Hello,

We sell gifts and home electronics through chain stores, and our younger customers keep asking for a way to start playing records. We'd like you to design a suitcase record player: a small latching case with a handle, a turntable and two built-in speakers. We expect to sell 200,000 a year.

It must play 175, 250 and 302 mm records to IEC 60098, with 7.24 and 38.2 mm centre holes, at 33 1/3, 45 and 78 rpm. The user should be able to trim the speed by at least 5% either way. The stylus should press with 3 to 5 g and lift at least 5 mm clear for cueing. The platter should stop by itself at the end of a record.

Shut, it has to fit our 400 x 320 x 135 mm carton space, handle and all, and weigh no more than 3.2 kg. People will carry it in one hand, so allow for jolts of three times its weight. The latch should open with one finger, at 5 to 20 N, and never by accident. The lid must stay open by itself and take a 10 N push backwards at its edge while someone holds the case. It will live in dry rooms.

It should also play from a phone by wireless. Please provide 3.5 mm sockets for headphones and for an input, two phono sockets for line output, and a 5.5 x 2.1 mm inlet for the 5 V, 2 A adapter we already stock.

We change colours every season and don't want new tooling for that. Ex-works cost should stay under 22 euros.

The maker has joinery, press and moulding shops and an assembly hall. Around it are the usual suppliers: turning, die casting, extrusion, thermoforming, springs, rubber, textiles, electronics and catalogue parts.

Regards,
Purchasing

The designer's answer:

**A record larger than its case**

The largest record is 302 mm across. A case that encloses it needs about 325 mm of depth with walls and clearance, and some 350 mm with handle and hinges. The limit is 320. So the record overhangs, and the lid stays open during play. The case becomes 355 x 255 mm.

I put the spindle 64 mm left of centre, which leaves the right-hand end for arm and controls. A 302 mm record then hangs over the front and back by 23.5 mm and the left side by 37.5 mm. Its underside lies 16 mm above the seam. With the lid at 100 degrees, the record's edge reaches into the lid and passes about 3.5 mm above its back wall.

For the case I weigh moulded shells against board. Colour decides it: a box wrapped in grained PU leatherette changes colour with the roll. The walls are 9 mm MDF, which takes rivets and grooves. Floor, top and deck are 6 mm; 9 mm there would add about 0.5 kg and bring the player to 3.25 kg. All these boards are routed, and those of the two boxes join with glued tongues of 2.8 mm in 3 mm grooves.

Between floor and deck there are 48.5 mm, enough for 40 mm speakers. A 57 mm speaker with the same clearances would make the case 138 mm high, against 135 allowed.

**Three speeds from one small motor**

A direct-drive motor turning at 33 rpm is too dear for 22 euros. A stepped pulley needs a mechanism to shift the belt. I choose a governed 5 V motor with one pulley, and switch its speed electrically. The flat belt runs from a 6 mm crowned brass pulley to a 160 mm drum under the platter. Counting belt thickness, the ratio is 160.5 / 6.5 = 24.7, so the motor turns at 823 to 1,926 rpm, inside its 750 to 2,100. The belt is 490 mm round and its path about 512, a stretch of some 4.5%.

The platter is moulded ABS, 200 mm across. Its brass sleeve runs 17.5 mm along an 8 mm steel spindle. A 10 mm well in the chassis makes room for that length under a low platter. An E-clip keeps the platter on when the case is carried.

Motor, platter and arm share one ABS chassis, so that they move together. Three springs isolate it from the deck and so from the speakers' shaking, and rubber grommets isolate the motor from it. One spring stands 30 mm from the spindle, near the platter's weight.

**An arm under a low lid**

The stylus is 202 mm from the arm's pivot, and the pivot 189.7 mm from the spindle. With the head offset by 23 degrees, the tracking error stays within about 3.5 degrees between radii of 54 and 146 mm. A straight head would be 20 to 26 degrees out.

A ceramic cartridge suits the cost, and its output needs only simple buffers. To relieve the stylus by 4 g, a counterweight 12 mm behind the pivot would have to weigh 4 x 202 / 12 = 67 g. There are only 20 mm to the lid's back wall. A small spring 12 mm ahead of the pivot does it instead: 0.133 N/mm x 5 mm = 0.67 N, or about 4 g at the stylus.

The cue lever raises a curved bar by 2 mm. The bar takes up 0.5 mm of clearance, then lifts the tube 34 mm from the pivot, so the stylus rises 1.5 x 202 / 34 = 8.9 mm. Thick silicone fluid in the bar's guide slows the descent.

A cam under the arm post opens the motor's switch at rest and again with the stylus 54 mm from the spindle. The switch slides on slots to set that point. A bypass switch lets the user play records that run further in.

**Shutting, standing open, carrying**

The latch sits inside the handle's opening, where a carrying hand tends to press it further shut. It is a draw latch whose wire loop is also its spring. The loop pulls with an estimated 80 N along a line 1.16 mm past the lever's pivot. Lifting the tab about 18 mm from the pivot takes 80 x 1.16 / 18 = 5 N.

A folding stay would hold the lid more firmly, but it adds pieces and riveting. Instead, each hinge leaf has a strut, and the struts of two leaves meet end to end at 100 degrees. All four leaves are the same pressing.

At 2.75 kg, three times the weight is 81 N. Taken as a point load on the 106 mm between the handle's pivots, it bends the ABS grip with 2,150 N·mm, or about 6 MPa. Under the grip there is a space 94 mm wide and 33 mm deep for the fingers, 25 mm over the latch.

**Sound and plugs**

A bridge amplifier on 5 V gives at most 5² / (2 x 4) = 3.1 W into 4 ohms, which matches 3 W speakers. The whole player takes about 8 W of the adapter's 10. The link between the two boards has five-way plugs with one way empty, so it can't enter the four-way motor or line headers.

**Making and assembling**

At 200,000 a year, dies and moulds pay for themselves. Hinges, latch plates and keeper come from progressive dies in plated DC01 steel. Chassis, platter, handle and knobs are ABS, with walls of about 2 mm and draft. Arm post, cam, cue lever, lift bar and clip slide or rub, so they are acetal. Motor, speakers, cartridge, belt, switches and fasteners are bought.

The boxes are glued, wrapped and capped, then take their fittings. The mechanism is built up on the chassis: spindle, motor, cue, arm, switches. The belt goes on with the platter, parked round the drum and a peg; turning the platter brings it onto the pulley. Chassis and main board join the deck, which drops into the base and takes four screws. The lid is pinned on, and the latch loop is sprung in last.

**Against the brief**

- Size: met, about 358 x 282 x 121 mm over nails, handle and hinges, in 400 x 320 x 135.
- Mass: met, 2.75 kg of 3.2.
- Records and speeds: met by the sizes, but not by the stylus for 78s. The spindle is 7.15 mm and the adapter at most 38.04 mm. The three speeds are trimmed on each player. The cartridge has one stylus, but fine grooves and coarse 78 rpm ones call for tip radii of about 18 and 65 µm, so 78s need a second stylus.
- Speed trim: to be tested. The pitch knob adds or takes away the same resistance at every speed. I estimate that a 500 ohm pot would give 2.3 rpm either way, which is only 3% at 78. The pot therefore has 1,000 ohms, for 2 x 2.3 = 4.6 rpm. That is 10% at 45 and 5.9% at 78, or 5.3% with a pot 10% low, the lowest I accept. At 33 1/3 the full range would slow the motor to (33.3 - 4.6) x 24.7 = 709 rpm, below its 750. There a second pole of the speed switch puts 1,500 ohms across the pot, which leaves 225 ohms on the slow side and 375 on the fast. That is about 6% down and 10% up, and the motor stays at about 770 rpm or more.
- Stylus force: to be tested. The spring's 4 g relief is worked out, the remainder isn't: it needs the arm's weight at the stylus and the spring's tolerance.
- Cue lift: met, 8.9 mm against 5.
- Automatic stop: to be tested. Sliding the switch by 0.1 mm moves the stop by about 1 mm at the stylus. A long-play record's locked groove is under 1 mm further in, so the switch's spread must be worked out.
- Carrying: the handle is met at 6 MPa, where ABS yields at some 40; the rivets' hold in the MDF is to be tested.
- Latch: missed in part. It opens with about 5 N, or 4 N at the very end of the tab, and I estimate 3 N at the loose end of its tolerances. The loop must pull further past the pivot, so that even a loose latch needs at least 5 N, and its stress then has to be worked out. Whether jolts or a carrying hand can open it by accident is to be tested on that latch.
- Lid: it stays open. A 10 N push gives about 135 MPa beside the hinge rivets, close to the 140 MPa at which the softest DC01 yields, so the leaves need thicker steel or a higher assured yield, and then a test. If nobody holds the case, about 3 N tips it over backwards. The brief has it held, but this hazard stays open: the rear feet should move back, and the buyer must be asked what is enough.
- Sockets: met, all five are there.
- Adapter: its 10 W cover the average, but the peaks of both channels draw 2 x 5 / 4 = 2.5 A, above its 2 A. The main board's reservoir capacitor must be sized for that.
- Wireless: lamp, pairing button and source switch are drawn, but the radio circuit isn't in the model yet. It is to be tested at full volume, where I estimate that the 5 V rail sags to about 4 V, and needs a supply that rides through this.
- Dry rooms: met; the rims meet without a seal.
- Colours: met for the covering, by changing the roll. Handle and grip need matching ABS, but no new tool.
- Cost: not costed, which must be done before release. Ceramic cartridge, single-pulley drive, stay-free hinges and shared pressings serve it.

Two more weak spots remain. The platter's rim runs 1.5 mm above the chassis, and I estimate that only 0.5 mm is left under a heavy record after years of creep. Moulding warp could use that up, so the platter needs deeper ribs. And the DC inlet's plug also fits a speaker header, where 5 V could harm the amplifier, so it must get a keyed header. Until then, assembly must check those plugs before power is applied.

The model that follows still has the old latch, hinge leaves, feet, platter ribs, power header and single stylus. Please don't release it for tooling until these are changed and the cost is known.

design.py (build123d, millimetres) builds the pieces and their assembly, and ends with product, the parts list, where each made piece names the folder of its shop programs. Its other words: bodies: what moves as one, the first standing still; joins: how the copies of a body hold; joints: a tree, each at 0 in the pose drawn; stops: copies that meet at the end of a range; couples: gears, screws, belts and cables; followers: pushed along until they touch; springs: their two ends; cables: drawn only; order: each copy with the way it comes from, and how far; show: about six seconds of the product at work; pushed: stays until it is moved on; in_place: wound, tied or threaded where it sits; yearly: how many are made in a year; spec: the ratings, loads, sizes and flows of such a product. Part 1 of 2:

FILE: design.py
"""Suitcase record player: three speeds, belt drive, amplifier, radio link and two speakers. The front faces -x."""
from math import acos, asin, atan2, cos, degrees, hypot, radians, sin, sqrt, tan

from build123d import *


# Case
CASE_D, CASE_W, BASE_H, LID_H = 255, 355, 67, 46
EDGE_R, RIM_R, SLIT = 10, 1, 0.3  # edges of the wood; seams of the covering
FOOT_D, FOOT_H, FOOT_PITCH = 17.5, 6, (174, 314)
CAP_T, CAP_LEG, CAP_TIP_R, NAIL_IN = 0.5, 25, 6, 20
SKIN, TURN_IN, WALL, PANEL, TONGUE, GLUE_GAP = 0.5, 7, 9, 6, 3, 0.2
SEAM = FOOT_H + BASE_H
WOOD_X, WOOD_Y = CASE_D / 2 - SKIN, CASE_W / 2 - SKIN
IN_X, IN_Y = WOOD_X - WALL, WOOD_Y - WALL
CORNER_X, CORNER_Y = WOOD_X - EDGE_R, WOOD_Y - EDGE_R
BASE_WALL, LID_WALL = BASE_H - 2 * SKIN, LID_H - 2 * SKIN

# Handle and hinges
HANDLE_Y, HANDLE_DROP, HANDLE_STAND, HANDLE_REACH = 53, 16.5, 10.5, 43
HANDLE_W, HANDLE_T, GRIP_H, GRIP_RISE = 12, 9, 20, 5.5
HINGE_Y, HINGE_L, HINGE_PIN, EAR_R = 105, 80, 2.5, 3.2
STEEL, BEND_R, PIVOT_D, PLAY, SIDE_PLAY, EAR_W = 1.2, 0.6, 2, 0.2, 0.5, 12
RIVET_D, RIVET_HOLE, RIVET_EDGE, HANDLE_RIVETS, NAIL_HOLE = 3, 3.1, 10, 13, 1.7
LEAF_W, LEAF_NOTCH, KNUCKLE_W, STRUT_W, STRUT_R, LID_OPEN = 20, 3.2, 15, 17, 6, 100
HANDLE_SWING = (-8, 178)
CURL_IN = (HINGE_PIN + PLAY) / 2
CURL_OUT = CURL_IN + STEEL

# Draw latch. Shut, it is past centre: the loop pulls 1.2 nearer to the wall than the lever's pivot
LATCH_T, LATCH_W, LATCH_L, LATCH_DROP, LATCH_STAND, LATCH_FACE, LATCH_RIVETS, LATCH_OPEN = 0.8, 14, 23, 10, 4.4, 3.3, 16, 100
CRANK, LOOP_WIRE, LOOP_W, LOOP_R, LOOP_GAP, LOOP_UP, LOOP_FREE, LOOP_OPEN = (-8, -0.8), 1.2, 20.5, 2.5, 8, 3.9, 3, 130
BOW_ANGLE, BOW_R, BOW_FREE = 15, 12, 19
KEEPER_W, KEEPER_RIVETS, HOOK_UP, HOOK_R, HOOK_ANGLE, HOOK_LIP = 8, 32, 4.5, 1.4, 150, 3
LOOP_SPAN = Vector(LOOP_UP + LATCH_DROP, STEEL + HOOK_R - LATCH_STAND) - Vector(CRANK)

# Speakers and rear sockets
PORT_DROP, SPEAKER_Y, SPEAKER_D, SPEAKER_HOLE, SPEAKER_SCREWS, SPEAKER_FLANGE, SPEAKER_DEPTH = 35, 111, 40, 36, 52, 2, 20
GRILLE, GRILLE_T, GRILLE_LAP = (72, 40, 6), 1, 3
GRILLE_RECESS = (GRILLE[0] + 2 * GLUE_GAP, GRILLE[1] + 2 * GLUE_GAP, GRILLE[2])
JACK_WINDOW, JACK_SCREWS, SOCKET_PITCH = (72, 24, 5), 90, 16

# Deck and controls
DECK_T, DECK_Z, DECK_GAP, BLOCK = 6, SEAM - 6, (2.3, 0.8), 20
BLOCK_H = DECK_Z - DECK_T - (FOOT_H + SKIN + PANEL)
DECK_SCREWS = (2 * IN_X - BLOCK, 2 * IN_Y - BLOCK)
CONTROL_Y, VOLUME_X, SOURCE_X, PITCH_X, LAMP_X, PHONES_X, RADIO_LAMP_X, PAIRING_X = -146, -36, 0, 36, -56, -74, 18, 58
DECK_HOLES = {7.5: (VOLUME_X, SOURCE_X, PITCH_X), 6.5: (PHONES_X,), 4.5: (LAMP_X, RADIO_LAMP_X, PAIRING_X)}
CONTROL_H, BUSH_L, SHAFT_D, KNURL_D, SHAFT_L, KNOB_D, KNOB_H = 12, 9, 6, 5.8, 20, 22, 15
JACK_BUSH, JACK_SEAT, JACK_WEB, BUTTON_H, BUTTON_TRAVEL = 4.5, 16, 2.5, 21, 0.25
PCB, PLUG_PITCH = 1.6, 2
LINK_WAYS = "+5V GND PITCH_A PITCH_B -"  # five ways, the last empty, so that the link's plugs fit no other header
MAIN_SIZE, MAIN_MID, MAIN_PLUG_Y = (182, 40), 5, -15.5
MAIN_PLUGS = {"right": -76, "left": -64, "pickup": -6, "link": 10, "aux": 26, "line": 40, "power": 54}
SWITCH_SIZE, SWITCH_AT, SWITCH_Z, SWITCH_ROW = (68, 36), (-2, -167), -9, 12
SWITCH_PLUGS = {"link": -24, "motor": -11, "trip": 8.5, "pickup": 17.5, "arm": 27.5}
SPEED_X, AUTO_X, SLIDER, SLIDER_STEP, SLOT_PLAY = 15, -13, 3, 2, 1.2
TRIMMERS = [(8, 3), (16, 3), (24, 3)]

# Mouldings, screws and fits
PLASTIC, RIB, RIB_H, ROOT_R, DRAFT, LEAST_DRAFT = 2, 1.2, 3, 0.6, 1, 0.6
BOSS_D, PILOT, SMALL_BOSS_D, SMALL_PILOT = 6, 2.3, 4.8, 1.7
WOOD_PILOT, PILOT_DEPTH, BLOCK_PILOT, SCREW_HOLE, SCREW_HEAD = 2, 6.5, 15, 3.2, 6
WASHER_T, SMALL_WASHER_T, GROMMET_WALL, GROMMET_LIP = 1, 0.5, 1.5, 2.5
RUNNING, MOULDED_PLAY, GREASE_PLAY, PIN_KNURL, MARK = 0.04, 0.3, 0.1, 2, (5, 1, 0.8)
TIGHT, PIN_TIGHT = 0.08, 0.02  # pressed metal is knurled: its crests bite deeper (0.3 in plastics) than drawn

# Chassis and drive, from the spindle's axis and the chassis' top face
SPINDLE_Y, CHASSIS_Z, SKIRT = 64, SEAM + 3, 6
CHASSIS = [(-42, -190), (114, -190), (114, -62), (42, 6), (30, 78), (-30, 78), (-42, 6)]
DECK_OPENING = [(-39, -187), (107, -187), (107, -128), (52, -128), (52, -145), (-39, -145)]
CROSS_RIBS, LONG_RIBS = (40, 0, -30, -60, -116), [(-16, 10), (16, 10), (40, -120)]
MOUNTS, MOUNT_WEB, MOUNT_HOLE, MOUNT_SEAT, FLOAT = [(0, 30), (84, -84), (-30, -125)], 3, 10, 15, 1
DECK_MOUNTS = [(x, y + SPINDLE_Y) for x, y in MOUNTS]
MOUNT_LOW = DECK_Z - DECK_T - GROMMET_LIP - CHASSIS_Z
MOUNT_TOP, MOUNT_END = MOUNT_LOW + MOUNT_WEB + 2 * GROMMET_LIP, MOUNT_LOW - FLOAT
WELL, WELL_D, WELL_HOLE, SHANK_D, SHANK_L, COLLAR_D, COLLAR_H = 10, 18, 30, 6, 10, 11.5, 2.5
JOURNAL_D, SLEEVE_D, SLEEVE_L, FLANGE_D, FLANGE_H = 8, 11, 17.5, 13.5, 1.5
CLIP_GROOVE, CLIP_T, END_PLAY = 7, 0.9, 0.5  # DIN 6799
RECORD_D, RECORD_T, RECORD_HOLE = 175, 1.5, 7.24  # IEC 60098 single
TIP_D, TIP_L, ADAPTER_D = 7.15, 12, 38  # for IEC 60098 centre holes of 7.24 and 38.2
PLATTER_D, PLATTER_LOW, PLATTER_TOP, DRUM_D, PAD_CIRCLE, PAD_D, PAD_T = 200, 1.5, 12, 160, 82, 9, 1
MOTOR_AT, MOTOR_EARS, MOTOR_L, MOTOR_SHAFT, MOTOR_HOLE, HANGER = (0, -89), 48, 25, 2, BOSS_D + 2 * GROMMET_WALL, 8
PULLEY_D, PULLEY_L, PULLEY_RIM, CROWN = 6, 6, (7.5, 1), 0.2
BELT_W, BELT_T, BELT_Z = 4, 0.5, 5.5
RECESS_R, BELT_PEG_R, BELT_PEG_D, BELT_PEG_H = 22, 95, 2.4, 3
ADAPTER_AT, ADAPTER_H, ADAPTER_HUB, ADAPTER_PEG = (80, -102), 7, 3, 4

# Tonearm, cue and trip
PIVOT, ARM_Z, ARM_L, HEAD_ANGLE, SWING = (97, -163), 25, 202, 23, 47
RUN_OUT_R = 54  # where a single's music ends, just outside a long-play record's locked groove
RUN_OUT = degrees(atan2(-PIVOT[1], PIVOT[0]) - acos((hypot(*PIVOT) ** 2 + ARM_L**2 - RUN_OUT_R**2) / (2 * hypot(*PIVOT) * ARM_L)))
TUBE_D, TUBE_WALL, TUBE_FROM, TUBE_TO, SOCKET, SOCKET_D, LEAD_HOLE = 6, 0.5, 18, 167, 10, 6.2, 4
TOWER_H, POST_D, STUB_D, STUB_FLAT, POST_CORE, SHELF_D, SHELF_DROP = 13, 9, 7, 2.6, 26, 32, 9
LUG_R, LUG_WAY, LUG_D, LUG_H, LEAD_R, LEAD_WAY = 15, 270, 4.5, 4.5, 10.5, 220
HOUSING_TAIL, HOUSING_HALF, BALANCE_X = 14, 5, -12
HEAD_HALF, HEAD_WALL, CARTRIDGE_W, CARTRIDGE_L, CARTRIDGE_X, FOAM_GAP = 4.5, 1.4, 11, 24, 9, 1
BARB, BARB_X, BARB_Z = 0.5, 6, -3  # ahead of the cartridge's middle, so that it fits one way only
REST_X, REST_OFF, REST_D, REST_H, RING_GAP, ARM_CLIP_W, CLIP_STOP_D = -34, 7.6, 9, 27.2, 1.15, 8, 2.4
CLIP_STOP = Vector((ARM_CLIP_W + CLIP_STOP_D) / 2, 2.5)
CLIP_TURN = 180 + 2 * degrees(atan2(CLIP_STOP.Y, CLIP_STOP.X))
CUE_R, CUE_SIDE, CUE_Z, CUE_LOW, CUE_RISE, CUE_TURN, CUE_CAM, CUE_BLADE = 34, 15, 5, 4, 2, 60, 3.5, 4
CUE_PIN, CUE_HANDLE, CUE_ANGLE, CUE_LUGS = 3, 26, 150, 7
BAR_Z, BAR_TOP, BAR_H, BAR_GAP, PEG_OFF, PEG_D, GUIDE_D = 14, 20.5, 4, 0.5, 7, 3, 8.5
PLUNGER_D, PLUNGER_TIP, PLUNGER_L, PLUNGER_HEAD, PLUNGER_Z = 5 - GREASE_PLAY, 4, 33.5, (9, 1.5), -14
TRIP_WAY, TRIP_R, TRIP_RISE, TRIP_TRAVEL, TRIP_Z, TRIP_SCREWS, TRIP_BACK, TRIP_H, TRIP_SET, RAMP = 135, 22, 2, 1.5, -12, 7, 8, 5, 0.5, 6
POST_SHOULDER, CLIP_Z = -SKIRT - MOULDED_PLAY, REST_H + RING_GAP
CUE_AT, REST_AT = (PIVOT[0] - CUE_R, PIVOT[1]), (REST_X, PIVOT[1] - REST_OFF)
TILT = degrees(asin(SHELF_DROP / hypot(HOUSING_TAIL, HOUSING_HALF)) - atan2(HOUSING_HALF, HOUSING_TAIL))

# Springs: wire, outside diameter, active coils, free and fitted length
SPRINGS = {"mount": (0.7, 9, 3, 8.3, -PLASTIC - MOUNT_TOP),
           "balance": (0.3, 3.8, 14, 19, SHELF_DROP + HOUSING_HALF),
           "cue": (0.5, 7, 5, 12, -SKIRT - PLUNGER_Z)}

# Places. Fittings are laid out on a wall's outer face: x along it, y up from the seam.
BASE, LID = Pos(0, 0, FOOT_H + SKIN), Pos(0, 0, SEAM + LID_H - SKIN) * Rot(180, 0, 0)
FRONT = Plane((-CASE_D / 2, 0, SEAM), (0, -1, 0), (-1, 0, 0)).location
BACK = Rot(0, 0, 180) * FRONT
INSIDE, FLIP, ACROSS = Pos(0, 0, -SKIN - WALL) * Rot(0, 180, 0), Rot(180, 0, 0), Rot(0, 90, 0)
LATCH = FRONT * Pos(0, -LATCH_DROP, LATCH_STAND)
LOOP = LATCH * Pos(0, *CRANK) * Rot(degrees(atan2(LOOP_SPAN.Y, LOOP_SPAN.X)), 0, 0)
HANDLE = FRONT * Pos(0, -HANDLE_DROP, HANDLE_STAND)
MECH = Pos(0, SPINDLE_Y, CHASSIS_Z)
ARM = MECH * Pos(*PIVOT, ARM_Z)
HEAD = Pos(-ARM_L, 0) * Rot(0, 0, -HEAD_ANGLE)
CUE = Pos(CUE_AT[0], CUE_AT[1] - CUE_SIDE, CUE_Z) * Rot(90, 0, 0)
TRIP = Pos(*PIVOT) * Rot(0, 0, TRIP_WAY) * Pos(TRIP_R + TRIP_BACK, 0)
MAIN = Pos(0, CONTROL_Y, DECK_Z - DECK_T - CONTROL_H) * FLIP
SWITCHES = Pos(*SWITCH_AT, SWITCH_Z) * FLIP
CENTRE = [(0, 0)]
UP, DOWN, ON_X = (Align.CENTER, Align.CENTER, Align.MIN), (Align.CENTER, Align.CENTER, Align.MAX), (Align.CENTER, Align.MIN)


def pair(pitch, middle=0):
    return [middle - pitch / 2, middle + pitch / 2]


def grid(pitches, x=0, y=0):
    return [(u, v) for u in pair(pitches[0], x) for v in pair(pitches[1], y)]


# Holes of each wall; a rivet's place is along the wall and from the seam
LATCH_HOLES, HANDLE_HOLES = [(0, LATCH_DROP), (0, LATCH_DROP + LATCH_RIVETS)], grid((2 * HANDLE_Y, HANDLE_RIVETS), 0, HANDLE_DROP)
BASE_RIVETS = LATCH_HOLES + HANDLE_HOLES
LID_RIVETS = [(x, RIVET_EDGE) for x in pair(KEEPER_RIVETS)]
KNUCKLES = [x for middle in pair(HINGE_L - 2 * KNUCKLE_W) for x in pair(KNUCKLE_W, middle)]
BACK_RIVETS = [(middle + x, RIVET_EDGE) for middle in pair(2 * HINGE_Y) for x in KNUCKLES]
PORT_Y = BASE_WALL + SKIN - PORT_DROP
SPEAKERS = [(x, PORT_Y) for x in pair(2 * SPEAKER_Y)]
SPEAKER_PILOTS = [(x, y) for middle, y in SPEAKERS for x in pair(SPEAKER_SCREWS, middle)]
JACK_PILOTS = [(x, PORT_Y) for x in pair(JACK_SCREWS)]
NAILS = [turn * Pos(EDGE_R + SKIN - NAIL_IN, EDGE_R + SKIN - NAIL_IN, EDGE_R + SKIN + CAP_T)
         for turn in (Plane.XY.location, Plane.YZ.location, Plane.ZX.location)]


def boss(places, d, root, tip, draft=DRAFT, mode=Mode.ADD):
    """Drafted round bosses or cored holes, d across at the tip."""
    with Locations(*places), Locations(Pos(0, 0, root) * Rot(0 if tip > root else 180, 0, 0)):
        Cone(d / 2 + abs(tip - root) * tan(radians(draft)), d / 2, abs(tip - root), align=UP, mode=mode)


def bore(places, d, low, high):
    with Locations(*places), Locations((0, 0, low)):
        Cylinder(d / 2, high - low, align=UP, mode=Mode.SUBTRACT)


def polar(radius, angle):
    return radius * cos(radians(angle)), radius * sin(radians(angle))


def bent_strip(thickness, *corners):
    """Section of a steel strip whose inner face runs through the corners, turning left."""
    with BuildSketch() as section:
        with BuildLine():
            Polyline(*corners)
            offset(amount=thickness, kind=Kind.INTERSECTION, side=Side.RIGHT)
        make_face()
        for corner in corners[1:-1]:
            inner, outer = section.vertices().sort_by_distance(corner)[:2]
            fillet(outer, BEND_R + thickness)
            fillet(section.vertices().sort_by_distance(inner)[0], BEND_R)
    return section.sketch


# ---- Wooden case. A wall lies on its inner face, with its rim toward +y.
def wall_section(height):
    with BuildSketch() as section:
        with Locations((0, WALL)):
            Rectangle(height, 2 * EDGE_R, align=(Align.MIN, Align.MAX))
        fillet(section.vertices().group_by(Axis.Y)[-1].sort_by(Axis.X)[0], EDGE_R)
        Rectangle(height, WALL, align=Align.MIN, mode=Mode.INTERSECT)
        fillet(section.vertices().group_by(Axis.X)[-1], RIM_R)
    return section.sketch


def long_wall(height, rivets):
    with BuildPart() as wall:
        with Locations((0, 0, WALL)):
            Box(2 * WOOD_Y, height, 2 * EDGE_R, align=(Align.CENTER, Align.MIN, Align.MAX))
        fillet([e for e in wall.edges() if e.center().Y < height and e.center().Z > -EDGE_R], EDGE_R)
        with BuildSketch(Plane.YZ):
            add(wall_section(height))
        extrude(amount=WOOD_Y, both=True, mode=Mode.INTERSECT)
        with BuildSketch():  # one groove for the tongues of panel and sides
            with Locations((0, PANEL - TONGUE)):
                RectangleRounded(2 * (IN_Y + TONGUE), 2 * height, TONGUE / 2, align=ON_X)
            with Locations((0, PANEL)):
                Rectangle(2 * IN_Y, 2 * height, align=ON_X, mode=Mode.SUBTRACT)
        extrude(amount=TONGUE, mode=Mode.SUBTRACT)
        bore([(x, height + SKIN - drop) for x, drop in rivets], RIVET_HOLE, 0, WALL)
    return wall.part


def side_wall(height):
    with BuildPart() as wall:
        with BuildSketch(Plane.YZ):
            add(wall_section(height))
            with Locations((PANEL - TONGUE, 0)):  # groove for the panel
                Rectangle(TONGUE, TONGUE, align=Align.MIN, mode=Mode.SUBTRACT)
        extrude(amount=IN_X, both=True)
        with BuildSketch(Plane.YZ):  # end tongues
            add(wall_section(height))
            with Locations((PANEL, 0)):
                Rectangle(height, TONGUE - GLUE_GAP, align=Align.MIN, mode=Mode.INTERSECT)
        extrude(amount=IN_X + TONGUE - GLUE_GAP, both=True)
    return wall.part


def make_base_front():
    with BuildPart() as wall:
        add(long_wall(BASE_WALL, BASE_RIVETS))
        bore(SPEAKERS, SPEAKER_HOLE, 0, WALL)
        with BuildSketch(Plane.XY.offset(WALL)), Locations(*SPEAKERS):
            RectangleRounded(*GRILLE_RECESS)
        extrude(amount=-GRILLE_T, mode=Mode.SUBTRACT)
        bore(SPEAKER_PILOTS, WOOD_PILOT, 0, PILOT_DEPTH)
    return wall.part


def make_base_back():
    with BuildPart() as wall:
        add(long_wall(BASE_WALL, BACK_RIVETS))
        with BuildSketch(), Locations((0, PORT_Y)):
            RectangleRounded(*JACK_WINDOW)
        extrude(amount=WALL, mode=Mode.SUBTRACT)
        bore(JACK_PILOTS, WOOD_PILOT, 0, PILOT_DEPTH)
    return wall.part


def make_base_side():
    return side_wall(BASE_WALL)


def make_lid_front():
    return long_wall(LID_WALL, LID_RIVETS)


def make_lid_back():
    return long_wall(LID_WALL, BACK_RIVETS)


def make_lid_side():
    return side_wall(LID_WALL)


def panel_outline():
    with BuildSketch() as outline:
        RectangleRounded(2 * (IN_X + TONGUE - GLUE_GAP), 2 * (IN_Y + TONGUE - GLUE_GAP), 8)
    return outline.sketch


def make_top_panel():
    with BuildPart() as panel:
        Box(2 * IN_X, 2 * IN_Y, PANEL, align=UP)
        with BuildSketch(Plane.XY.offset(PANEL)):  # tongue all round
            add(panel_outline())
        extrude(amount=GLUE_GAP - TONGUE)
    return panel.part


def make_floor():
    with BuildPart() as floor:
        add(make_top_panel())
        bore(grid(FOOT_PITCH), WOOD_PILOT, 0, PANEL)
    return floor.part


# Deck and its supports
def make_corner_block():
    with BuildPart() as block:
        Box(BLOCK, BLOCK, BLOCK_H, align=DOWN)
        bore(CENTRE, WOOD_PILOT, -BLOCK_PILOT, 0)
    return block.part


def deck_openings():
    with BuildSketch() as openings:
        with Locations((0, SPINDLE_Y)):
            Polygon(*DECK_OPENING, align=None)
        fillet(openings.vertices(), 4)
        with Locations((0, SPINDLE_Y)), Locations(MOTOR_AT):
            SlotOverall(70, 40)
    return openings.sketch


def make_deck():
    with BuildPart() as deck:
        with BuildSketch():
            RectangleRounded(2 * (IN_X - DECK_GAP[0]), 2 * (IN_Y - DECK_GAP[1]), 1)
            add(deck_openings(), mode=Mode.SUBTRACT)
        extrude(amount=-DECK_T)
        with Locations(*grid(DECK_SCREWS)):
            CounterSinkHole(SCREW_HOLE / 2, SCREW_HEAD / 2, counter_sink_angle=90)
        bore([(0, SPINDLE_Y)], WELL_HOLE, -DECK_T, 0)
        bore(DECK_MOUNTS, MOUNT_HOLE, -DECK_T, 0)
        bore(DECK_MOUNTS, MOUNT_SEAT, MOUNT_WEB - DECK_T, 0)
        for d, row in DECK_HOLES.items():
            bore([(x, CONTROL_Y) for x in row], d, -DECK_T, 0)
        bore([(PHONES_X, CONTROL_Y)], JACK_SEAT, JACK_WEB - DECK_T, 0)
    return deck.part


# ---- Covering: one cross-shaped blank a box, whose front and back flaps wrap the upright corners.
def box_section(half, height, grow):
    with BuildSketch() as section:
        with GridLocations(2 * half - WALL, 0, 2, 1):
            RectangleRounded(WALL + 2 * grow, 2 * (height + grow), RIM_R + grow)
        Rectangle(2 * half - WALL, 2 * PANEL)
        with Locations((0, -grow)):
            RectangleRounded(2 * (half + grow), 2 * height, EDGE_R + grow, align=ON_X, mode=Mode.INTERSECT)
    return section.sketch


def cover_section(half, height):
    with BuildSketch() as skin:
        add(box_section(half, height, SKIN))
        add(box_section(half, height, 0), mode=Mode.SUBTRACT)
        with Locations((0, PANEL / 2)):  # the inside stays bare below the turn-in
            Rectangle(2 * half - WALL, height + SKIN - TURN_IN - PANEL / 2, align=ON_X, mode=Mode.SUBTRACT)
    return skin.sketch


def cap_places(box):
    corners = [(CORNER_X, CORNER_Y), (-CORNER_X, CORNER_Y), (-CORNER_X, -CORNER_Y), (CORNER_X, -CORNER_Y)]
    return [box * FLIP * Pos(x, y, -EDGE_R) * Rot(0, 0, 90 * k) for k, (x, y) in enumerate(corners)]


def rivet_holes(height, front):
    for side, rivets in ((-1, front), (1, BACK_RIVETS)):
        bore([Pos(side * WOOD_X, y, height + SKIN - drop) * ACROSS for y, drop in rivets], RIVET_HOLE, -2 * WALL, 2 * WALL)

def covering(height, front):
    with BuildPart() as cover:
        with BuildSketch(Plane.XY.offset(EDGE_R + 2)):  # front and back, round the upright corners
            RectangleRounded(CASE_D, CASE_W, EDGE_R + SKIN)
            RectangleRounded(2 * WOOD_X, 2 * WOOD_Y, EDGE_R, mode=Mode.SUBTRACT)
            Rectangle(2 * CORNER_X, CASE_W, mode=Mode.SUBTRACT)
        extrude(amount=height - EDGE_R - 2)
        with Locations((0, 0, height)):  # relief beside the rim's fold
            Box(CASE_D, 2 * CORNER_Y - 1, 2 * RIM_R, align=DOWN, mode=Mode.SUBTRACT)
        with BuildSketch(Plane.XZ):
            add(cover_section(WOOD_X, height))
        extrude(amount=CORNER_Y - 1, both=True)
        with BuildSketch(Plane.YZ):
            add(cover_section(WOOD_Y, height))
        extrude(amount=CORNER_X - SLIT, both=True)
        with BuildSketch(Plane.XY.offset(height)):  # ears on the rim's corners
            RectangleRounded(2 * (WOOD_X - RIM_R), 2 * (WOOD_Y - RIM_R), EDGE_R - RIM_R)
            Rectangle(2 * (IN_X + RIM_R), 2 * CORNER_Y, mode=Mode.SUBTRACT)
            Rectangle(2 * CORNER_X, CASE_W, mode=Mode.SUBTRACT)
        extrude(amount=SKIN)
        rivet_holes(height, front)
        bore([cap * nail for cap in cap_places(Pos()) for nail in NAILS], NAIL_HOLE, -2, 0)
    return cover.part


def make_base_covering():
    with BuildPart() as cover:
        add(covering(BASE_WALL, BASE_RIVETS))
        with BuildSketch(Plane.YZ.offset(-WOOD_X)), Locations(*SPEAKERS):
            RectangleRounded(GRILLE[0] - 2 * GRILLE_LAP, GRILLE[1] - 2 * GRILLE_LAP, 4)
        with BuildSketch(Plane.YZ.offset(WOOD_X)), Locations((0, PORT_Y)):
            RectangleRounded(*JACK_WINDOW)
        extrude(amount=SKIN, both=True, mode=Mode.SUBTRACT)
        bore(grid(FOOT_PITCH), RIVET_HOLE, -SKIN, 0)
    return cover.part


def make_lid_covering():
    return covering(LID_WALL, LID_RIVETS)


# Lining
def make_lid_lining():
    with BuildPart() as lining:
        for plane, half, reach in ((Plane.XZ, IN_X, IN_Y), (Plane.YZ, IN_Y, IN_X)):
            with BuildSketch(plane), Locations((0, PANEL)):
                RectangleRounded(2 * half, LID_WALL, 2 * SKIN, align=ON_X)
                with Locations((0, SKIN)):
                    RectangleRounded(2 * (half - SKIN), LID_WALL, SKIN, align=ON_X, mode=Mode.SUBTRACT)
                Rectangle(2 * half, LID_WALL + SKIN - TURN_IN - PANEL, align=ON_X, mode=Mode.INTERSECT)
            extrude(amount=reach - 3 * SKIN, both=True)
        rivet_holes(LID_WALL, LID_RIVETS)
    return lining.part


# ---- Fittings
def make_corner_cap():
    inner = EDGE_R + SKIN
    with BuildPart() as cap:
        with Locations((inner - CAP_LEG,) * 3):
            Box(*(CAP_LEG + CAP_T,) * 3, align=Align.MIN)
        fillet(cap.edges().group_by(Axis((0, 0, 0), (1, 1, 1)))[-1], inner + CAP_T)
        offset(amount=-CAP_T, openings=[cap.faces().sort_by(axis)[0] for axis in (Axis.X, Axis.Y, Axis.Z)])
        fillet(cap.edges().filter_by(lambda e: e.length < 2 * CAP_T), CAP_TIP_R)
        bore(NAILS, NAIL_HOLE, -CAP_T, 0)
    return cap.part


def make_foot():
    with BuildPart() as foot:
        Cone(FOOT_D / 2, FOOT_D / 2 - 1, FOOT_H, align=UP)
        fillet(foot.edges().sort_by(Axis.Z)[-1], 2)
        with Locations((0, 0, FOOT_H)):  # recess for the screw
            CounterBoreHole(1.5, 3.5, FOOT_H / 2)
    return foot.part


def make_hinge_leaf():
    """Two knuckles, each at a rivet, and between them a strut. When the lid is open, the struts of the two leaves meet end to end, in line."""
    tip = Vector(polar(STRUT_R, 90 + LID_OPEN / 2))
    root = tip.X - (tip.Y + CURL_IN) / tan(radians(LID_OPEN / 2))
    with BuildPart() as leaf:
        with BuildSketch(Plane.XY.offset(-CURL_OUT)) as plate:
            with Locations((0, -LEAF_W)):
                Rectangle(HINGE_L - 2 * PLAY, LEAF_W - LEAF_NOTCH, align=ON_X)
            fillet(plate.vertices().group_by(Axis.Y)[0], 4)
            with Locations((0, root - STEEL)):  # relief beside the strut
                Rectangle(HINGE_L - 4 * KNUCKLE_W + 2 * PLAY, LEAF_W, align=ON_X, mode=Mode.SUBTRACT)
        extrude(amount=STEEL)
        with BuildSketch(Plane.XZ) as tongues, Locations(*[(x, -CURL_OUT) for x in KNUCKLES[::2]]):
            Rectangle(KNUCKLE_W - 2 * PLAY, STEEL, align=ON_X)
        revolve(axis=Axis.X, revolution_arc=290)
        extrude(tongues.sketch, LEAF_NOTCH)
        with BuildSketch(Plane.YZ):
            add(bent_strip(STEEL, (-LEAF_W, -CURL_IN), (root, -CURL_IN), tip))
        extrude(amount=STRUT_W / 2, both=True)
        bore([(x, -RIVET_EDGE) for x in KNUCKLES], RIVET_HOLE, -CURL_OUT, 0)
    return leaf.part


def clevis(width, stand, rivets, thickness=STEEL, middle=0):
    """A riveted plate with two ears, for a piece of that width."""
    half = (width + SIDE_PLAY) / 2
    with BuildPart() as plate:
        with BuildSketch(Plane.XZ):
            add(bent_strip(thickness, (-half, 2 * stand), (-half, thickness), (half, thickness), (half, 2 * stand)))
        extrude(amount=EAR_W / 2, both=True)
        with BuildSketch(Plane.YZ):
            Polygon((0, 0), (EAR_W / 2, 0), (EAR_W / 2, 2 * STEEL), (EAR_R, stand), (0, stand), align=None)
            mirror(about=Plane.YZ)
            with Locations((0, stand)):
                Circle(EAR_R)
        extrude(amount=width, both=True, mode=Mode.INTERSECT)
        with BuildSketch(), Locations((0, middle)):
            RectangleRounded(2 * (half - BEND_R), rivets + 12, 2)
        extrude(amount=thickness)
        bore([(0, y) for y in pair(rivets, middle)], RIVET_HOLE, 0, thickness)
        bore([Pos(0, 0, stand) * ACROSS], PIVOT_D + PLAY, -width, width)
    return plate.part


def make_handle_plate():
    return clevis(HANDLE_W, HANDLE_STAND, HANDLE_RIVETS)


# Draw latch
def make_latch_plate():
    return clevis(LATCH_W, LATCH_STAND, LATCH_RIVETS, LATCH_T, -LATCH_RIVETS / 2)


def make_latch_lever():
    """Lifted by its tab. Shut, the heels of its cheeks lie on the plate; open, the end of its back does."""
    half, heel, plate = LATCH_W / 2 - LATCH_T, CRANK[0] - 5, LATCH_T - LATCH_STAND
    end = ((LATCH_FACE + LATCH_T) * cos(radians(LATCH_OPEN)) - plate) / sin(radians(LATCH_OPEN))
    with BuildPart() as lever:
        with BuildSketch(Plane.XZ):
            add(bent_strip(LATCH_T, (half, plate), (half, LATCH_FACE), (-half, LATCH_FACE), (-half, plate)))
        extrude(amount=LATCH_L, both=True)
        with BuildSketch(Plane.YZ):
            Polygon((heel, LATCH_STAND), (heel, plate), (CRANK[0] + 1, plate), (-5, -end), (0, -end), (end, 0), (end, LATCH_STAND), align=None)
            Circle(end)
        extrude(amount=LATCH_W, both=True, mode=Mode.INTERSECT)
        with BuildSketch(Plane.XY.offset(LATCH_FACE)), Locations((0, -LATCH_L)):
            RectangleRounded(2 * (half - BEND_R), LATCH_L, 4, align=ON_X)
        extrude(amount=LATCH_T)
        bore([ACROSS], PIVOT_D + PLAY, -LATCH_W, LATCH_W)
        bore([Pos(0, *CRANK) * ACROSS], LOOP_WIRE + PLAY, -LATCH_W, LATCH_W)
    return lever.part


def make_latch_loop():
    """The latch's spring, drawn as it passes centre. Its legs bow away from the wall. Free, they bow further and it is 1.2 shorter:
    it takes up the play in hook and pivots, and draws the lid shut with about 80 N, so that the lever's tab has to be lifted with about 5 N,
    or 4 N at its very end. A loose latch may need only 3 N, which is too little."""
    half, middle = LOOP_W / 2, LOOP_SPAN.length / 2
    side = [(LOOP_GAP / 2, 0, 0), (half, 0, 0), (half, middle, middle * tan(radians(BOW_ANGLE))), (half, 2 * middle, 0)]
    with BuildPart() as loop:
        with BuildLine():
            FilletPolyline(*side, *[(-x, y, z) for x, y, z in side[::-1]], radius=[LOOP_R, BOW_R, LOOP_R] * 2)
        with BuildSketch(Plane.YZ.offset(LOOP_GAP / 2)):
            Circle(LOOP_WIRE / 2)
        sweep()
    return loop.part


def make_keeper():
    bend = Pos(0, HOOK_UP, STEEL + HOOK_R)
    with BuildPart() as keeper:
        with BuildSketch(), Locations((0, RIVET_EDGE + 0.5)):
            RectangleRounded(KEEPER_RIVETS + 12, 10.5, 3)
        extrude(amount=STEEL)
        with BuildSketch(Plane.XZ.offset(-HOOK_UP)) as tongue:
            Rectangle(KEEPER_W, STEEL, align=ON_X)
        revolve(axis=Axis(bend.position, (-1, 0, 0)), revolution_arc=HOOK_ANGLE)
        extrude(tongue.sketch, HOOK_UP - RIVET_EDGE)
        with Locations(bend * Rot(-HOOK_ANGLE, 0, 0) * Pos(0, 0, -HOOK_R)):
            Box(KEEPER_W, HOOK_LIP, STEEL, align=(Align.CENTER, Align.MAX, Align.MAX))
        bore(LID_RIVETS, RIVET_HOLE, 0, STEEL)
    return keeper.part


GRIP_L, GRIP_Y = 2 * HANDLE_Y + HANDLE_W, GRIP_H / 2 - HANDLE_REACH


def make_handle():
    half = HANDLE_T / 2
    with BuildPart() as handle:
        with BuildSketch() as outline:
            with Locations((0, -HANDLE_REACH)):
                Rectangle(GRIP_L, HANDLE_REACH + HANDLE_T, align=ON_X)
            fillet(outline.vertices().group_by(Axis.Y)[0], GRIP_H / 2)
            with Locations((0, GRIP_H - HANDLE_REACH)):
                RectangleRounded(GRIP_L - 2 * HANDLE_W, HANDLE_REACH, 5, align=ON_X, mode=Mode.SUBTRACT)
        extrude(amount=half, both=True, taper=DRAFT)
        with BuildSketch(Plane.YZ):  # round ends at the pivots
            Rectangle(HANDLE_T, HANDLE_T, align=(Align.MIN, Align.CENTER))
            Circle(half, mode=Mode.SUBTRACT)
        extrude(amount=GRIP_L, both=True, mode=Mode.SUBTRACT)
        with BuildSketch(Plane.XY.offset(half)), Locations((0, GRIP_Y)):  # hollow under the grip shell
            SlotOverall(GRIP_L - 2 * PLASTIC, GRIP_H - 2 * PLASTIC)
        extrude(amount=PLASTIC - HANDLE_T, taper=DRAFT, mode=Mode.SUBTRACT)
        with BuildSketch(Plane.XY.offset(-half)), Locations((-HANDLE_Y, -13.5), (HANDLE_Y, -13.5)):  # cored arms
            RectangleRounded(HANDLE_W - 2 * PLASTIC, 21, 1.5)
        extrude(amount=HANDLE_T - PLASTIC, taper=DRAFT, mode=Mode.SUBTRACT)
        bore([ACROSS], PIVOT_D + PLAY, -GRIP_L, GRIP_L)
    return handle.part


def make_grip_shell():
    radius = (GRIP_H**2 / 4 + GRIP_RISE**2) / (2 * GRIP_RISE) + 0.6
    with BuildPart() as shell:
        with BuildSketch(Plane.XY.offset(GRIP_RISE - radius)):
            SlotCenterToCenter(GRIP_L - GRIP_H, 2 * radius)
            SlotCenterToCenter(GRIP_L - GRIP_H, 2 * (radius - 2.8), mode=Mode.SUBTRACT)
            split(bisect_by=Plane.ZX)
        revolve(axis=Axis((0, 0, GRIP_RISE - radius), (1, 0, 0)), revolution_arc=180)
        with BuildSketch():
            SlotCenterToCenter(GRIP_L - GRIP_H, GRIP_H - 0.6)
        extrude(amount=HANDLE_T, mode=Mode.INTERSECT)
        with BuildSketch():  # tongue that locates it for welding
            SlotCenterToCenter(GRIP_L - GRIP_H, GRIP_H - 2 * PLASTIC - 0.2)
            add(Face(shell.faces().sort_by(Axis.Z)[0].inner_wires()[0]), mode=Mode.SUBTRACT)
        extrude(amount=-1.5)
    return shell.part


# Grilles and jack panel
def make_grille():
    with BuildPart() as grille:
        with BuildSketch():
            RectangleRounded(*GRILLE)
            for row in range(-3, 4):
                with Locations((0, 4 * row)), GridLocations(4.5, 0, 8 - abs(row), 1):
                    Circle(1.4, mode=Mode.SUBTRACT)
        extrude(amount=GRILLE_T)
    return grille.part


SOCKETS = [(k - 1.5) * SOCKET_PITCH for k in range(4)]  # DC inlet, two phono sockets, mini jack


def make_jack_panel():
    length, width = JACK_WINDOW[0] - 0.4, JACK_WINDOW[1] - 0.4
    with BuildPart() as panel:
        with BuildSketch():
            RectangleRounded(length, width, 5)
        extrude(amount=-WALL - SKIN, taper=DRAFT)
        with BuildSketch(Plane.XY.offset(-WALL - SKIN)):
            RectangleRounded(length - 3, width - 3, 3.5)
        extrude(amount=WALL + SKIN, taper=DRAFT, mode=Mode.SUBTRACT)
        with BuildSketch():
            RectangleRounded(JACK_SCREWS + 12, width + 6, 4)
        extrude(amount=PLASTIC)
        bore([(x, 0) for x in pair(JACK_SCREWS)], SCREW_HOLE, 0, PLASTIC)
        bore([(SOCKETS[0], 0)], 8.2, 0, PLASTIC)
        bore([(x, 0) for x in SOCKETS[1:]], 6.2, 0, PLASTIC)
    return panel.part


# ---- Drive
MOTOR_BOSSES = [(x, MOTOR_AT[1]) for x in pair(MOTOR_EARS, MOTOR_AT[0])]
TRIP_BOSSES = [(TRIP * Pos(0, y)).position for y in pair(TRIP_SCREWS)]
BOARD_BOSSES = [(SWITCH_AT[0], y) for y in pair(2 * SWITCH_ROW, SWITCH_AT[1])]
GUIDE_AT, WIRE_AT = (CUE_AT[0], CUE_AT[1] + PEG_OFF), Pos(*PIVOT) * Pos(*polar(LEAD_R, LEAD_WAY - 15))


def chassis_outline(inset=0):
    with BuildSketch() as outline:
        Polygon(*CHASSIS, align=None)
        if inset:
            offset(amount=-inset, kind=Kind.INTERSECTION)
        fillet(outline.vertices(), 6 - inset)
    return outline.sketch


def make_chassis():
    under = -PLASTIC
    with BuildPart() as chassis:
        with BuildSketch(Plane.XY.offset(-SKIRT)):
            add(chassis_outline())
        extrude(amount=SKIRT, taper=DRAFT)
        fillet(chassis.edges().group_by(Axis.Z)[-1], 1.5)
        with BuildSketch(Plane.XY.offset(-SKIRT)):
            add(chassis_outline(PLASTIC))
        extrude(amount=SKIRT - PLASTIC, taper=DRAFT, mode=Mode.SUBTRACT)
        with BuildSketch(Plane.XY.offset(under)):  # ribs
            with Locations(*[(0, y) for y in CROSS_RIBS]):
                Rectangle(CASE_D, RIB)
            with Locations(*LONG_RIBS):
                Rectangle(RIB, 140)
            add(chassis_outline(1), mode=Mode.INTERSECT)
        extrude(amount=-RIB_H)
        # bearing well and spindle seat
        boss(CENTRE, WELL_D + 2 * PLASTIC, under, -WELL - PLASTIC)
        boss(CENTRE, 11, -WELL, -WELL - SHANK_L)
        boss(CENTRE, WELL_D, 0, -WELL, mode=Mode.SUBTRACT)
        bore(CENTRE, SHANK_D, -WELL - SHANK_L, 0)
        # posts for the mounts, motor, switch board and trip switch
        for places, tip, floor in ((MOUNTS, MOUNT_END, under), (MOTOR_BOSSES, -HANGER, 0), (BOARD_BOSSES, SWITCH_Z, under)):
            boss(places, BOSS_D, under, tip, LEAST_DRAFT)
            boss(places, PILOT - 0.2, tip, floor, LEAST_DRAFT, Mode.SUBTRACT)
        boss(TRIP_BOSSES, SMALL_BOSS_D, under, -HANGER)
        bore(TRIP_BOSSES, SMALL_PILOT, -HANGER, under)
        bore([MOTOR_AT], 11, under, 0)
        with Locations((MOTOR_AT[0], -PLATTER_D / 2 - MARK[0])):  # mark in line with the pulley
            Box(*MARK, rotation=(0, 0, 90), mode=Mode.SUBTRACT)
        # arm tower, and the lug that ends the swing
        boss([PIVOT], POST_D + 2 * PLASTIC, 0, TOWER_H)
        boss([PIVOT], POST_D + 2 * PLASTIC, under, -SKIRT)
        boss([PIVOT], POST_D, TOWER_H, -SKIRT, LEAST_DRAFT, Mode.SUBTRACT)
        boss([Pos(*PIVOT) * Pos(*polar(LUG_R, LUG_WAY))], LUG_D, 0, LUG_H)
        bore([WIRE_AT], LEAD_HOLE, under, 0)
        # cue guide, and the lugs of the cue lever
        with BuildSketch(), Locations((CUE_AT[0], CUE_AT[1] + PEG_OFF / 2)):
            SlotCenterToCenter(PEG_OFF, GUIDE_D, rotation=90)
        extrude(amount=BAR_Z - 1, taper=DRAFT)
        boss([CUE_AT], GUIDE_D, under, -SKIRT)
        bore([CUE_AT], PLUNGER_D + GREASE_PLAY, -SKIRT, BAR_Z)
        boss([GUIDE_AT], PEG_D, BAR_Z - 1, under, LEAST_DRAFT, Mode.SUBTRACT)
        with BuildSketch(), Locations((CUE_AT[0], CUE_AT[1] - CUE_SIDE)), Locations((0, CUE_CAM + 1.5), (0, -CUE_BLADE - 1.5)):
            Rectangle(8, 2.7)
        extrude(amount=CUE_Z + 3.5, taper=DRAFT)
        bore([CUE], CUE_PIN - PIN_TIGHT, -CUE_LUGS, CUE_LUGS)
        # arm rest: a post with a spigot and a stop for the clip, and a cradle beside it
        boss([REST_AT], REST_D, 0, REST_H)
        boss([REST_AT], SMALL_BOSS_D, REST_H, CLIP_Z + PLASTIC, LEAST_DRAFT)
        with BuildSketch(), Locations(REST_AT):
            SlotCenterPoint(CLIP_STOP * 0.75, CLIP_STOP, CLIP_STOP_D + 0.8)
        extrude(amount=REST_H - 1, taper=LEAST_DRAFT)
        boss([CLIP_STOP + REST_AT], CLIP_STOP_D - 0.05, REST_H - 1, CLIP_Z + PLASTIC, LEAST_DRAFT)
        with BuildSketch(), Locations((REST_X, PIVOT[1] + 0.5)):
            Rectangle(2.8, 11)
        extrude(amount=ARM_Z - 1, taper=DRAFT)
        bore([Pos(REST_X, PIVOT[1], ARM_Z) * ACROSS], TUBE_D, -3, 3)
        boss([REST_AT], REST_D - 2 * PLASTIC, under, CLIP_Z - 7, mode=Mode.SUBTRACT)
        bore([REST_AT], SMALL_PILOT, CLIP_Z - 5, CLIP_Z + PLASTIC)
        # peg for the singles adapter, with a spigot for the O-ring that grips it
        boss([ADAPTER_AT], RECORD_HOLE - 2 * PLAY, 0, ADAPTER_PEG)
        boss([ADAPTER_AT], SMALL_BOSS_D, ADAPTER_PEG, ADAPTER_PEG + PLASTIC, LEAST_DRAFT)
        bore([ADAPTER_AT], SMALL_PILOT, under, ADAPTER_H)
        # slots of the slide switches, holes over the speed trimmers
        for x, steps in ((SPEED_X, 2), (AUTO_X, 1)):
            with Locations(SWITCHES * Pos(x, SWITCH_ROW)):
                Box(SLIDER + steps * SLIDER_STEP + SLOT_PLAY, SLIDER + SLOT_PLAY, 20, mode=Mode.SUBTRACT)
        bore([SWITCHES * Pos(*p) for p in TRIMMERS], 4, SWITCH_Z, 0)
    return chassis.part


def spindle_profile():
    """Radius and height from the collar's underside, from the tip down."""
    shank, journal, groove = (SHANK_D + TIGHT) / 2, (JOURNAL_D - RUNNING) / 2, COLLAR_H + SLEEVE_L + END_PLAY
    step = groove + 1.8
    return [(1.5, step + TIP_L), (TIP_D / 2, step + TIP_L - 3), (TIP_D / 2, step + 0.3), (journal, step),
            (journal, groove + CLIP_T + 0.05), (CLIP_GROOVE / 2, groove + CLIP_T + 0.05), (CLIP_GROOVE / 2, groove), (journal, groove),
            (journal, COLLAR_H), (COLLAR_D / 2, COLLAR_H), (COLLAR_D / 2, 0), (shank, 0), (shank, 1 - SHANK_L), (shank - 0.4, -SHANK_L)]


def turned(profile, hole=0):
    with BuildPart() as piece:
        with BuildSketch(Plane.XZ):
            Polygon((hole / 2, profile[-1][1]), *profile[::-1], (hole / 2, profile[0][1]), align=None)
        revolve()
    return piece.part


def make_spindle():
    return turned(spindle_profile())

def sleeve_profile():
    seat = (SLEEVE_D + TIGHT) / 2
    return [(seat - 0.3, SLEEVE_L), (seat, SLEEVE_L - 0.8), (seat, FLANGE_H), (FLANGE_D / 2, FLANGE_H), (FLANGE_D / 2, 0)]


def make_sleeve():
    return turned(sleeve_profile(), JOURNAL_D)


def make_pulley():
    hole, end, half = MOTOR_SHAFT / 2, PULLEY_D / 2 - CROWN, PULLEY_L / 2
    rim, low = PULLEY_RIM[0] / 2, -half - PULLEY_RIM[1]
    with BuildPart() as pulley:
        with BuildSketch(Plane.XZ):
            with BuildLine():
                ThreePointArc((end, -half), (PULLEY_D / 2, 0), (end, half))
                Polyline((end, half), (hole, half), (hole, low), (rim, low), (rim, -half), (end, -half))
            make_face()
        revolve()
    return pulley.part


def make_platter():
    """The middle recess gives room to slide the E-clip in, and carries the singles adapter. The belt is parked round the drum and one of
    two pegs, whose mark is set to the chassis' mark; turned by hand, the pulley's crown draws the belt down off the peg."""
    rim, drum, top, low = PLATTER_D / 2, DRUM_D / 2, PLATTER_TOP, PLATTER_LOW
    under, hub, lean = top - PLASTIC, COLLAR_H + FLANGE_H - WELL, 0.1
    with BuildPart() as platter:
        with BuildSketch(Plane.XZ) as section:
            Polygon((SLEEVE_D / 2, hub), (7.3, hub), (7.6, under - 2), (RECESS_R + 1, under - 2), (RECESS_R + 3, under - 0.6),
                    (50, under - 0.6), (52, under), (drum - 1.6, under), (drum - 1.4, low), (drum - lean / 2, low), (drum + lean / 2, under),
                    (rim - PLASTIC - 2 * lean, under), (rim - PLASTIC, low), (rim, low), (rim - 2 * lean, top),
                    (51, top), (49, top - 0.6), (RECESS_R + 2, top - 0.6), (RECESS_R, under), (SLEEVE_D / 2, under), align=None)
            fillet(section.vertices().group_by(Axis.Y)[-1].sort_by(Axis.X)[-1], 1.5)
            fillet([v for v in section.vertices() if v.X > drum - 2 and abs(v.Y - under) < 0.01], ROOT_R)
            with Locations((62, top + 0.5), (92, top + 0.5)):  # rings
                Circle(1, mode=Mode.SUBTRACT)
        revolve()
        with BuildSketch(Plane.XY.offset(under)), PolarLocations(drum / 2 + 3, 6):  # ribs
            Rectangle(drum - 8, RIB)
        extrude(amount=-RIB_H)
        pegs = PolarLocations(BELT_PEG_R, 2, 90).locations
        boss(pegs, BELT_PEG_D, under, under - BELT_PEG_H)
        with Locations(*pegs), Locations((0, 0, top)):
            Box(*MARK, mode=Mode.SUBTRACT)
    return platter.part


def make_platter_pad():
    with BuildPart() as pad:
        Cylinder(PAD_D / 2, PAD_T, align=UP)
    return pad.part


def make_singles_adapter():
    """Stands on its rim; the short hub clears the E-clip and the spindle's journal."""
    with BuildPart() as adapter:
        boss(CENTRE, ADAPTER_D - 0.2, 0, ADAPTER_H)
        boss(CENTRE, ADAPTER_D - 2 * PLASTIC, 0, ADAPTER_H - PLASTIC, mode=Mode.SUBTRACT)
        boss(CENTRE, 11, ADAPTER_H - PLASTIC, ADAPTER_HUB)
        fillet(adapter.edges().group_by(Axis.Z)[-2], ROOT_R)
        boss(CENTRE, RECORD_HOLE, ADAPTER_H, 0, LEAST_DRAFT, Mode.SUBTRACT)
    return adapter.part


# ---- Tonearm, about the crossing of its two axes and pointing to -x
def flatted(d, flat):
    with BuildSketch() as section:
        Circle(d / 2)
        with Locations((flat, 0)):
            Rectangle(d, d, align=(Align.MIN, Align.CENTER), mode=Mode.SUBTRACT)
    return section.sketch


def make_arm_post():
    """A shelf with a fork, on a greased journal. The ends of a notch in its skirt meet the chassis' lug."""
    seat, hem, shoulder, end = TOWER_H - ARM_Z, 1 - ARM_Z, POST_SHOULDER - ARM_Z, TRIP_Z + MOULDED_PLAY - ARM_Z
    with BuildPart() as post:
        boss(CENTRE, SHELF_D, -SHELF_DROP, hem, LEAST_DRAFT)
        boss(CENTRE, SHELF_D - 2 * PLASTIC, hem, seat, LEAST_DRAFT, Mode.SUBTRACT)
        with BuildSketch(Plane.XY.offset(hem)):
            with BuildLine(mode=Mode.PRIVATE):
                arc = CenterArc((0, 0), LUG_R, LUG_WAY - 2, SWING + 2)
            SlotArc(arc, LUG_D + 0.15)
        extrude(amount=LUG_H, taper=DRAFT, mode=Mode.SUBTRACT)
        with BuildSketch(Plane.XY.offset(-SHELF_DROP)), GridLocations(0, 12.8, 1, 2):  # fork for the cross pin
            Rectangle(8, 2.8)
        extrude(amount=SHELF_DROP + 3, taper=DRAFT)
        boss([(BALANCE_X, 0)], 2.8, -SHELF_DROP, 2.5 - SHELF_DROP)
        boss(CENTRE, POST_D - MOULDED_PLAY, seat, shoulder, LEAST_DRAFT)
        with BuildSketch(Plane.XY.offset(shoulder)):
            add(flatted(STUB_D, STUB_FLAT))
        extrude(amount=end - shoulder, taper=LEAST_DRAFT)
        boss(CENTRE, 4.4, -SHELF_DROP, -POST_CORE, LEAST_DRAFT, Mode.SUBTRACT)
        bore(CENTRE, PILOT, end, -POST_CORE)
        bore([polar(LEAD_R, LEAD_WAY)], LEAD_HOLE, seat, -SHELF_DROP)
        bore([Rot(90, 0, 0)], PIVOT_D + PLAY, -10, 10)
    return post.part


def make_trip_cam():
    """Keyed without play on the post's flat. One lobe opens the trip switch with the arm at rest, the other at the run-out groove."""
    lobe = TRIP_R + TRIP_RISE
    with BuildPart() as cam:
        with BuildSketch():
            with BuildLine():
                rest = CenterArc((0, 0), lobe, TRIP_WAY + 3 - RAMP, RAMP)
                play = CenterArc((0, 0), TRIP_R, TRIP_WAY + 3 + RAMP, RUN_OUT - 3 - 1.5 * RAMP)
                end = CenterArc((0, 0), lobe, TRIP_WAY + RUN_OUT + RAMP / 2, RAMP / 2)
                Line(rest @ 1, play @ 0)
                Line(play @ 1, end @ 0)
                Polyline(end @ 1, (0, 0), rest @ 0)
            make_face()
        extrude(amount=3)
        boss(CENTRE, 12, 0, POST_SHOULDER - TRIP_Z)
        with BuildSketch(Plane.XY.offset(POST_SHOULDER - TRIP_Z)):
            add(flatted(STUB_D, STUB_FLAT))
        extrude(amount=TRIP_Z - POST_SHOULDER, taper=LEAST_DRAFT, mode=Mode.SUBTRACT)
    return cam.part


def make_arm_housing():
    front = TUBE_FROM + 0.5
    with BuildPart() as housing:
        with BuildSketch(Plane.XY.offset(-HOUSING_HALF)), Locations(((HOUSING_TAIL - front) / 2, 0)):
            RectangleRounded(HOUSING_TAIL + front, 20, 3)
        extrude(amount=2 * HOUSING_HALF + PLASTIC, taper=DRAFT)
        fillet(housing.edges().group_by(Axis.Z)[-1], 1.5)
        with BuildSketch(Plane.XY.offset(-HOUSING_HALF)), Locations((-TUBE_FROM, 0)):  # nose
            RectangleRounded(2 * SOCKET, 10, 1)
        extrude(amount=2 * HOUSING_HALF, taper=DRAFT)
        with BuildSketch(Plane.XY.offset(-HOUSING_HALF)), Locations(((HOUSING_TAIL - front) / 2, 0)):
            RectangleRounded(HOUSING_TAIL + front - 2 * PLASTIC, 20 - 2 * PLASTIC, 1)
        extrude(amount=2 * HOUSING_HALF, taper=DRAFT, mode=Mode.SUBTRACT)
        boss([(BALANCE_X, 0)], 2, HOUSING_HALF, HOUSING_HALF - 2, 12)
        bore([ACROSS], SOCKET_D, -TUBE_FROM - SOCKET, -TUBE_FROM)
        bore([ACROSS], LEAD_HOLE, -TUBE_FROM, PLASTIC - TUBE_FROM)
        bore([Rot(90, 0, 0)], PIVOT_D - PIN_TIGHT, -10, 10)
    return housing.part


def make_arm_tube():
    return make_ring(TUBE_D - 2 * TUBE_WALL, TUBE_D, TUBE_TO - TUBE_FROM)


POCKET, FINGER_LIFT = (CARTRIDGE_L + 10.4, CARTRIDGE_W + MOULDED_PLAY), HEAD * Pos(22, -12)
BARBS = [HEAD * Pos(BARB_X, 0) * Rot(0, 0, turn) * Pos(0, CARTRIDGE_W / 2) for turn in (0, 180)]


def barb_windows():
    with BuildPart() as windows:
        with BuildSketch(Plane.XY.offset(HEAD_HALF)), Locations(*BARBS), Locations((0, -0.45)):
            Rectangle(5, 1.7)
        extrude(amount=BARB_Z - HEAD_HALF, taper=1.5)
    return windows.part


def head_hollow():
    with BuildSketch(Plane.XY.offset(-HEAD_HALF)) as hollow:
        with Locations(HEAD * Pos(CARTRIDGE_X + 5, 0)):
            Rectangle(*POCKET)
        with Locations((-TUBE_TO - 7, 0)):  # way for the leads
            Polygon((-5.5, 3), (-5.5, -7), (0, -7), (2, -3), (5.5, -3), (5.5, 3), align=None)
    return hollow.sketch


def make_headshell():
    with BuildPart() as head:
        with BuildSketch(Plane.XY.offset(-HEAD_HALF)), Locations(HEAD * Pos(CARTRIDGE_X + 5, 0)):
            RectangleRounded(POCKET[0] + 2 * HEAD_WALL, POCKET[1] + 2 * HEAD_WALL, 1.5)
        with BuildSketch(Plane.XY.offset(-HEAD_HALF)), Locations((-TUBE_TO - 2, 0)):
            RectangleRounded(2 * SOCKET + 4, 2 * HEAD_HALF, 1.5)
        extrude(amount=2 * HEAD_HALF, taper=DRAFT)
        with BuildSketch(Plane.XY.offset(-HEAD_HALF)), Locations(FINGER_LIFT):
            SlotOverall(16, 6, rotation=90)
        extrude(amount=PLASTIC)
        extrude(head_hollow(), 2 * HEAD_HALF - HEAD_WALL, taper=DRAFT, mode=Mode.SUBTRACT)
        with BuildSketch(*[barb * Plane.YZ.location for barb in BARBS]):
            Polygon((-BARB, BARB_Z), (-BARB, BARB_Z - 0.3), (0.3, -HEAD_HALF), (0.3, BARB_Z), align=None)
        extrude(amount=2, both=True)
        add(barb_windows(), mode=Mode.SUBTRACT)
        bore([ACROSS], SOCKET_D, -TUBE_TO, SOCKET - TUBE_TO)
        bore([ACROSS], LEAD_HOLE, -TUBE_TO - PLASTIC, -TUBE_TO)
    return head.part


def make_lift_bar():
    """About the plunger's axis: an arc under the tube, and an arm with a guide peg and a foot on the cue cam."""
    foot_y, under = CUE_CAM / 2 - CUE_SIDE, BAR_TOP - BAR_H
    with BuildPart() as bar:
        with BuildSketch(Plane.XY.offset(under)):
            with BuildLine(mode=Mode.PRIVATE):
                arc = CenterArc((CUE_R, 0), CUE_R, 183, -SWING - 6)
            SlotArc(arc, 3)
        extrude(amount=ARM_Z - TUBE_D / 2 - BAR_GAP - under)
        with BuildSketch(Plane.XY.offset(BAR_TOP)), Locations((0, foot_y)):
            RectangleRounded(4, PEG_OFF + 2.5 - foot_y, 1, align=ON_X)
        extrude(amount=-BAR_H, taper=DRAFT)
        with BuildSketch(Plane.XY.offset(BAR_TOP)), Locations((-1.5, foot_y)):
            Rectangle(9, 2.6)
        extrude(amount=CUE_Z + CUE_LOW - BAR_TOP, taper=DRAFT)
        boss(CENTRE, GUIDE_D, BAR_TOP, BAR_Z)
        boss([(0, PEG_OFF)], PEG_D - PLAY, under, BAR_Z - 7, LEAST_DRAFT)
        bore(CENTRE, PLUNGER_TIP - TIGHT, BAR_Z, PLUNGER_Z + PLUNGER_L)
    return bar.part


def plunger_profile():
    """Radius and height from the head's upper face, from the tip down. The knurled tip is thin enough to pass the guide."""
    tip, shank, head, step = PLUNGER_TIP / 2, PLUNGER_D / 2, PLUNGER_HEAD[0] / 2, BAR_Z - PLUNGER_Z
    return [(tip - 0.3, PLUNGER_L), (tip, PLUNGER_L - 0.3), (tip, step), (shank, step - 0.8), (shank, 0), (head, 0), (head, -PLUNGER_HEAD[1])]


def make_cue_plunger():
    """Slides in silicone fluid of 500,000 cSt, which lets the arm down in about 1.5 seconds."""
    return turned(plunger_profile())
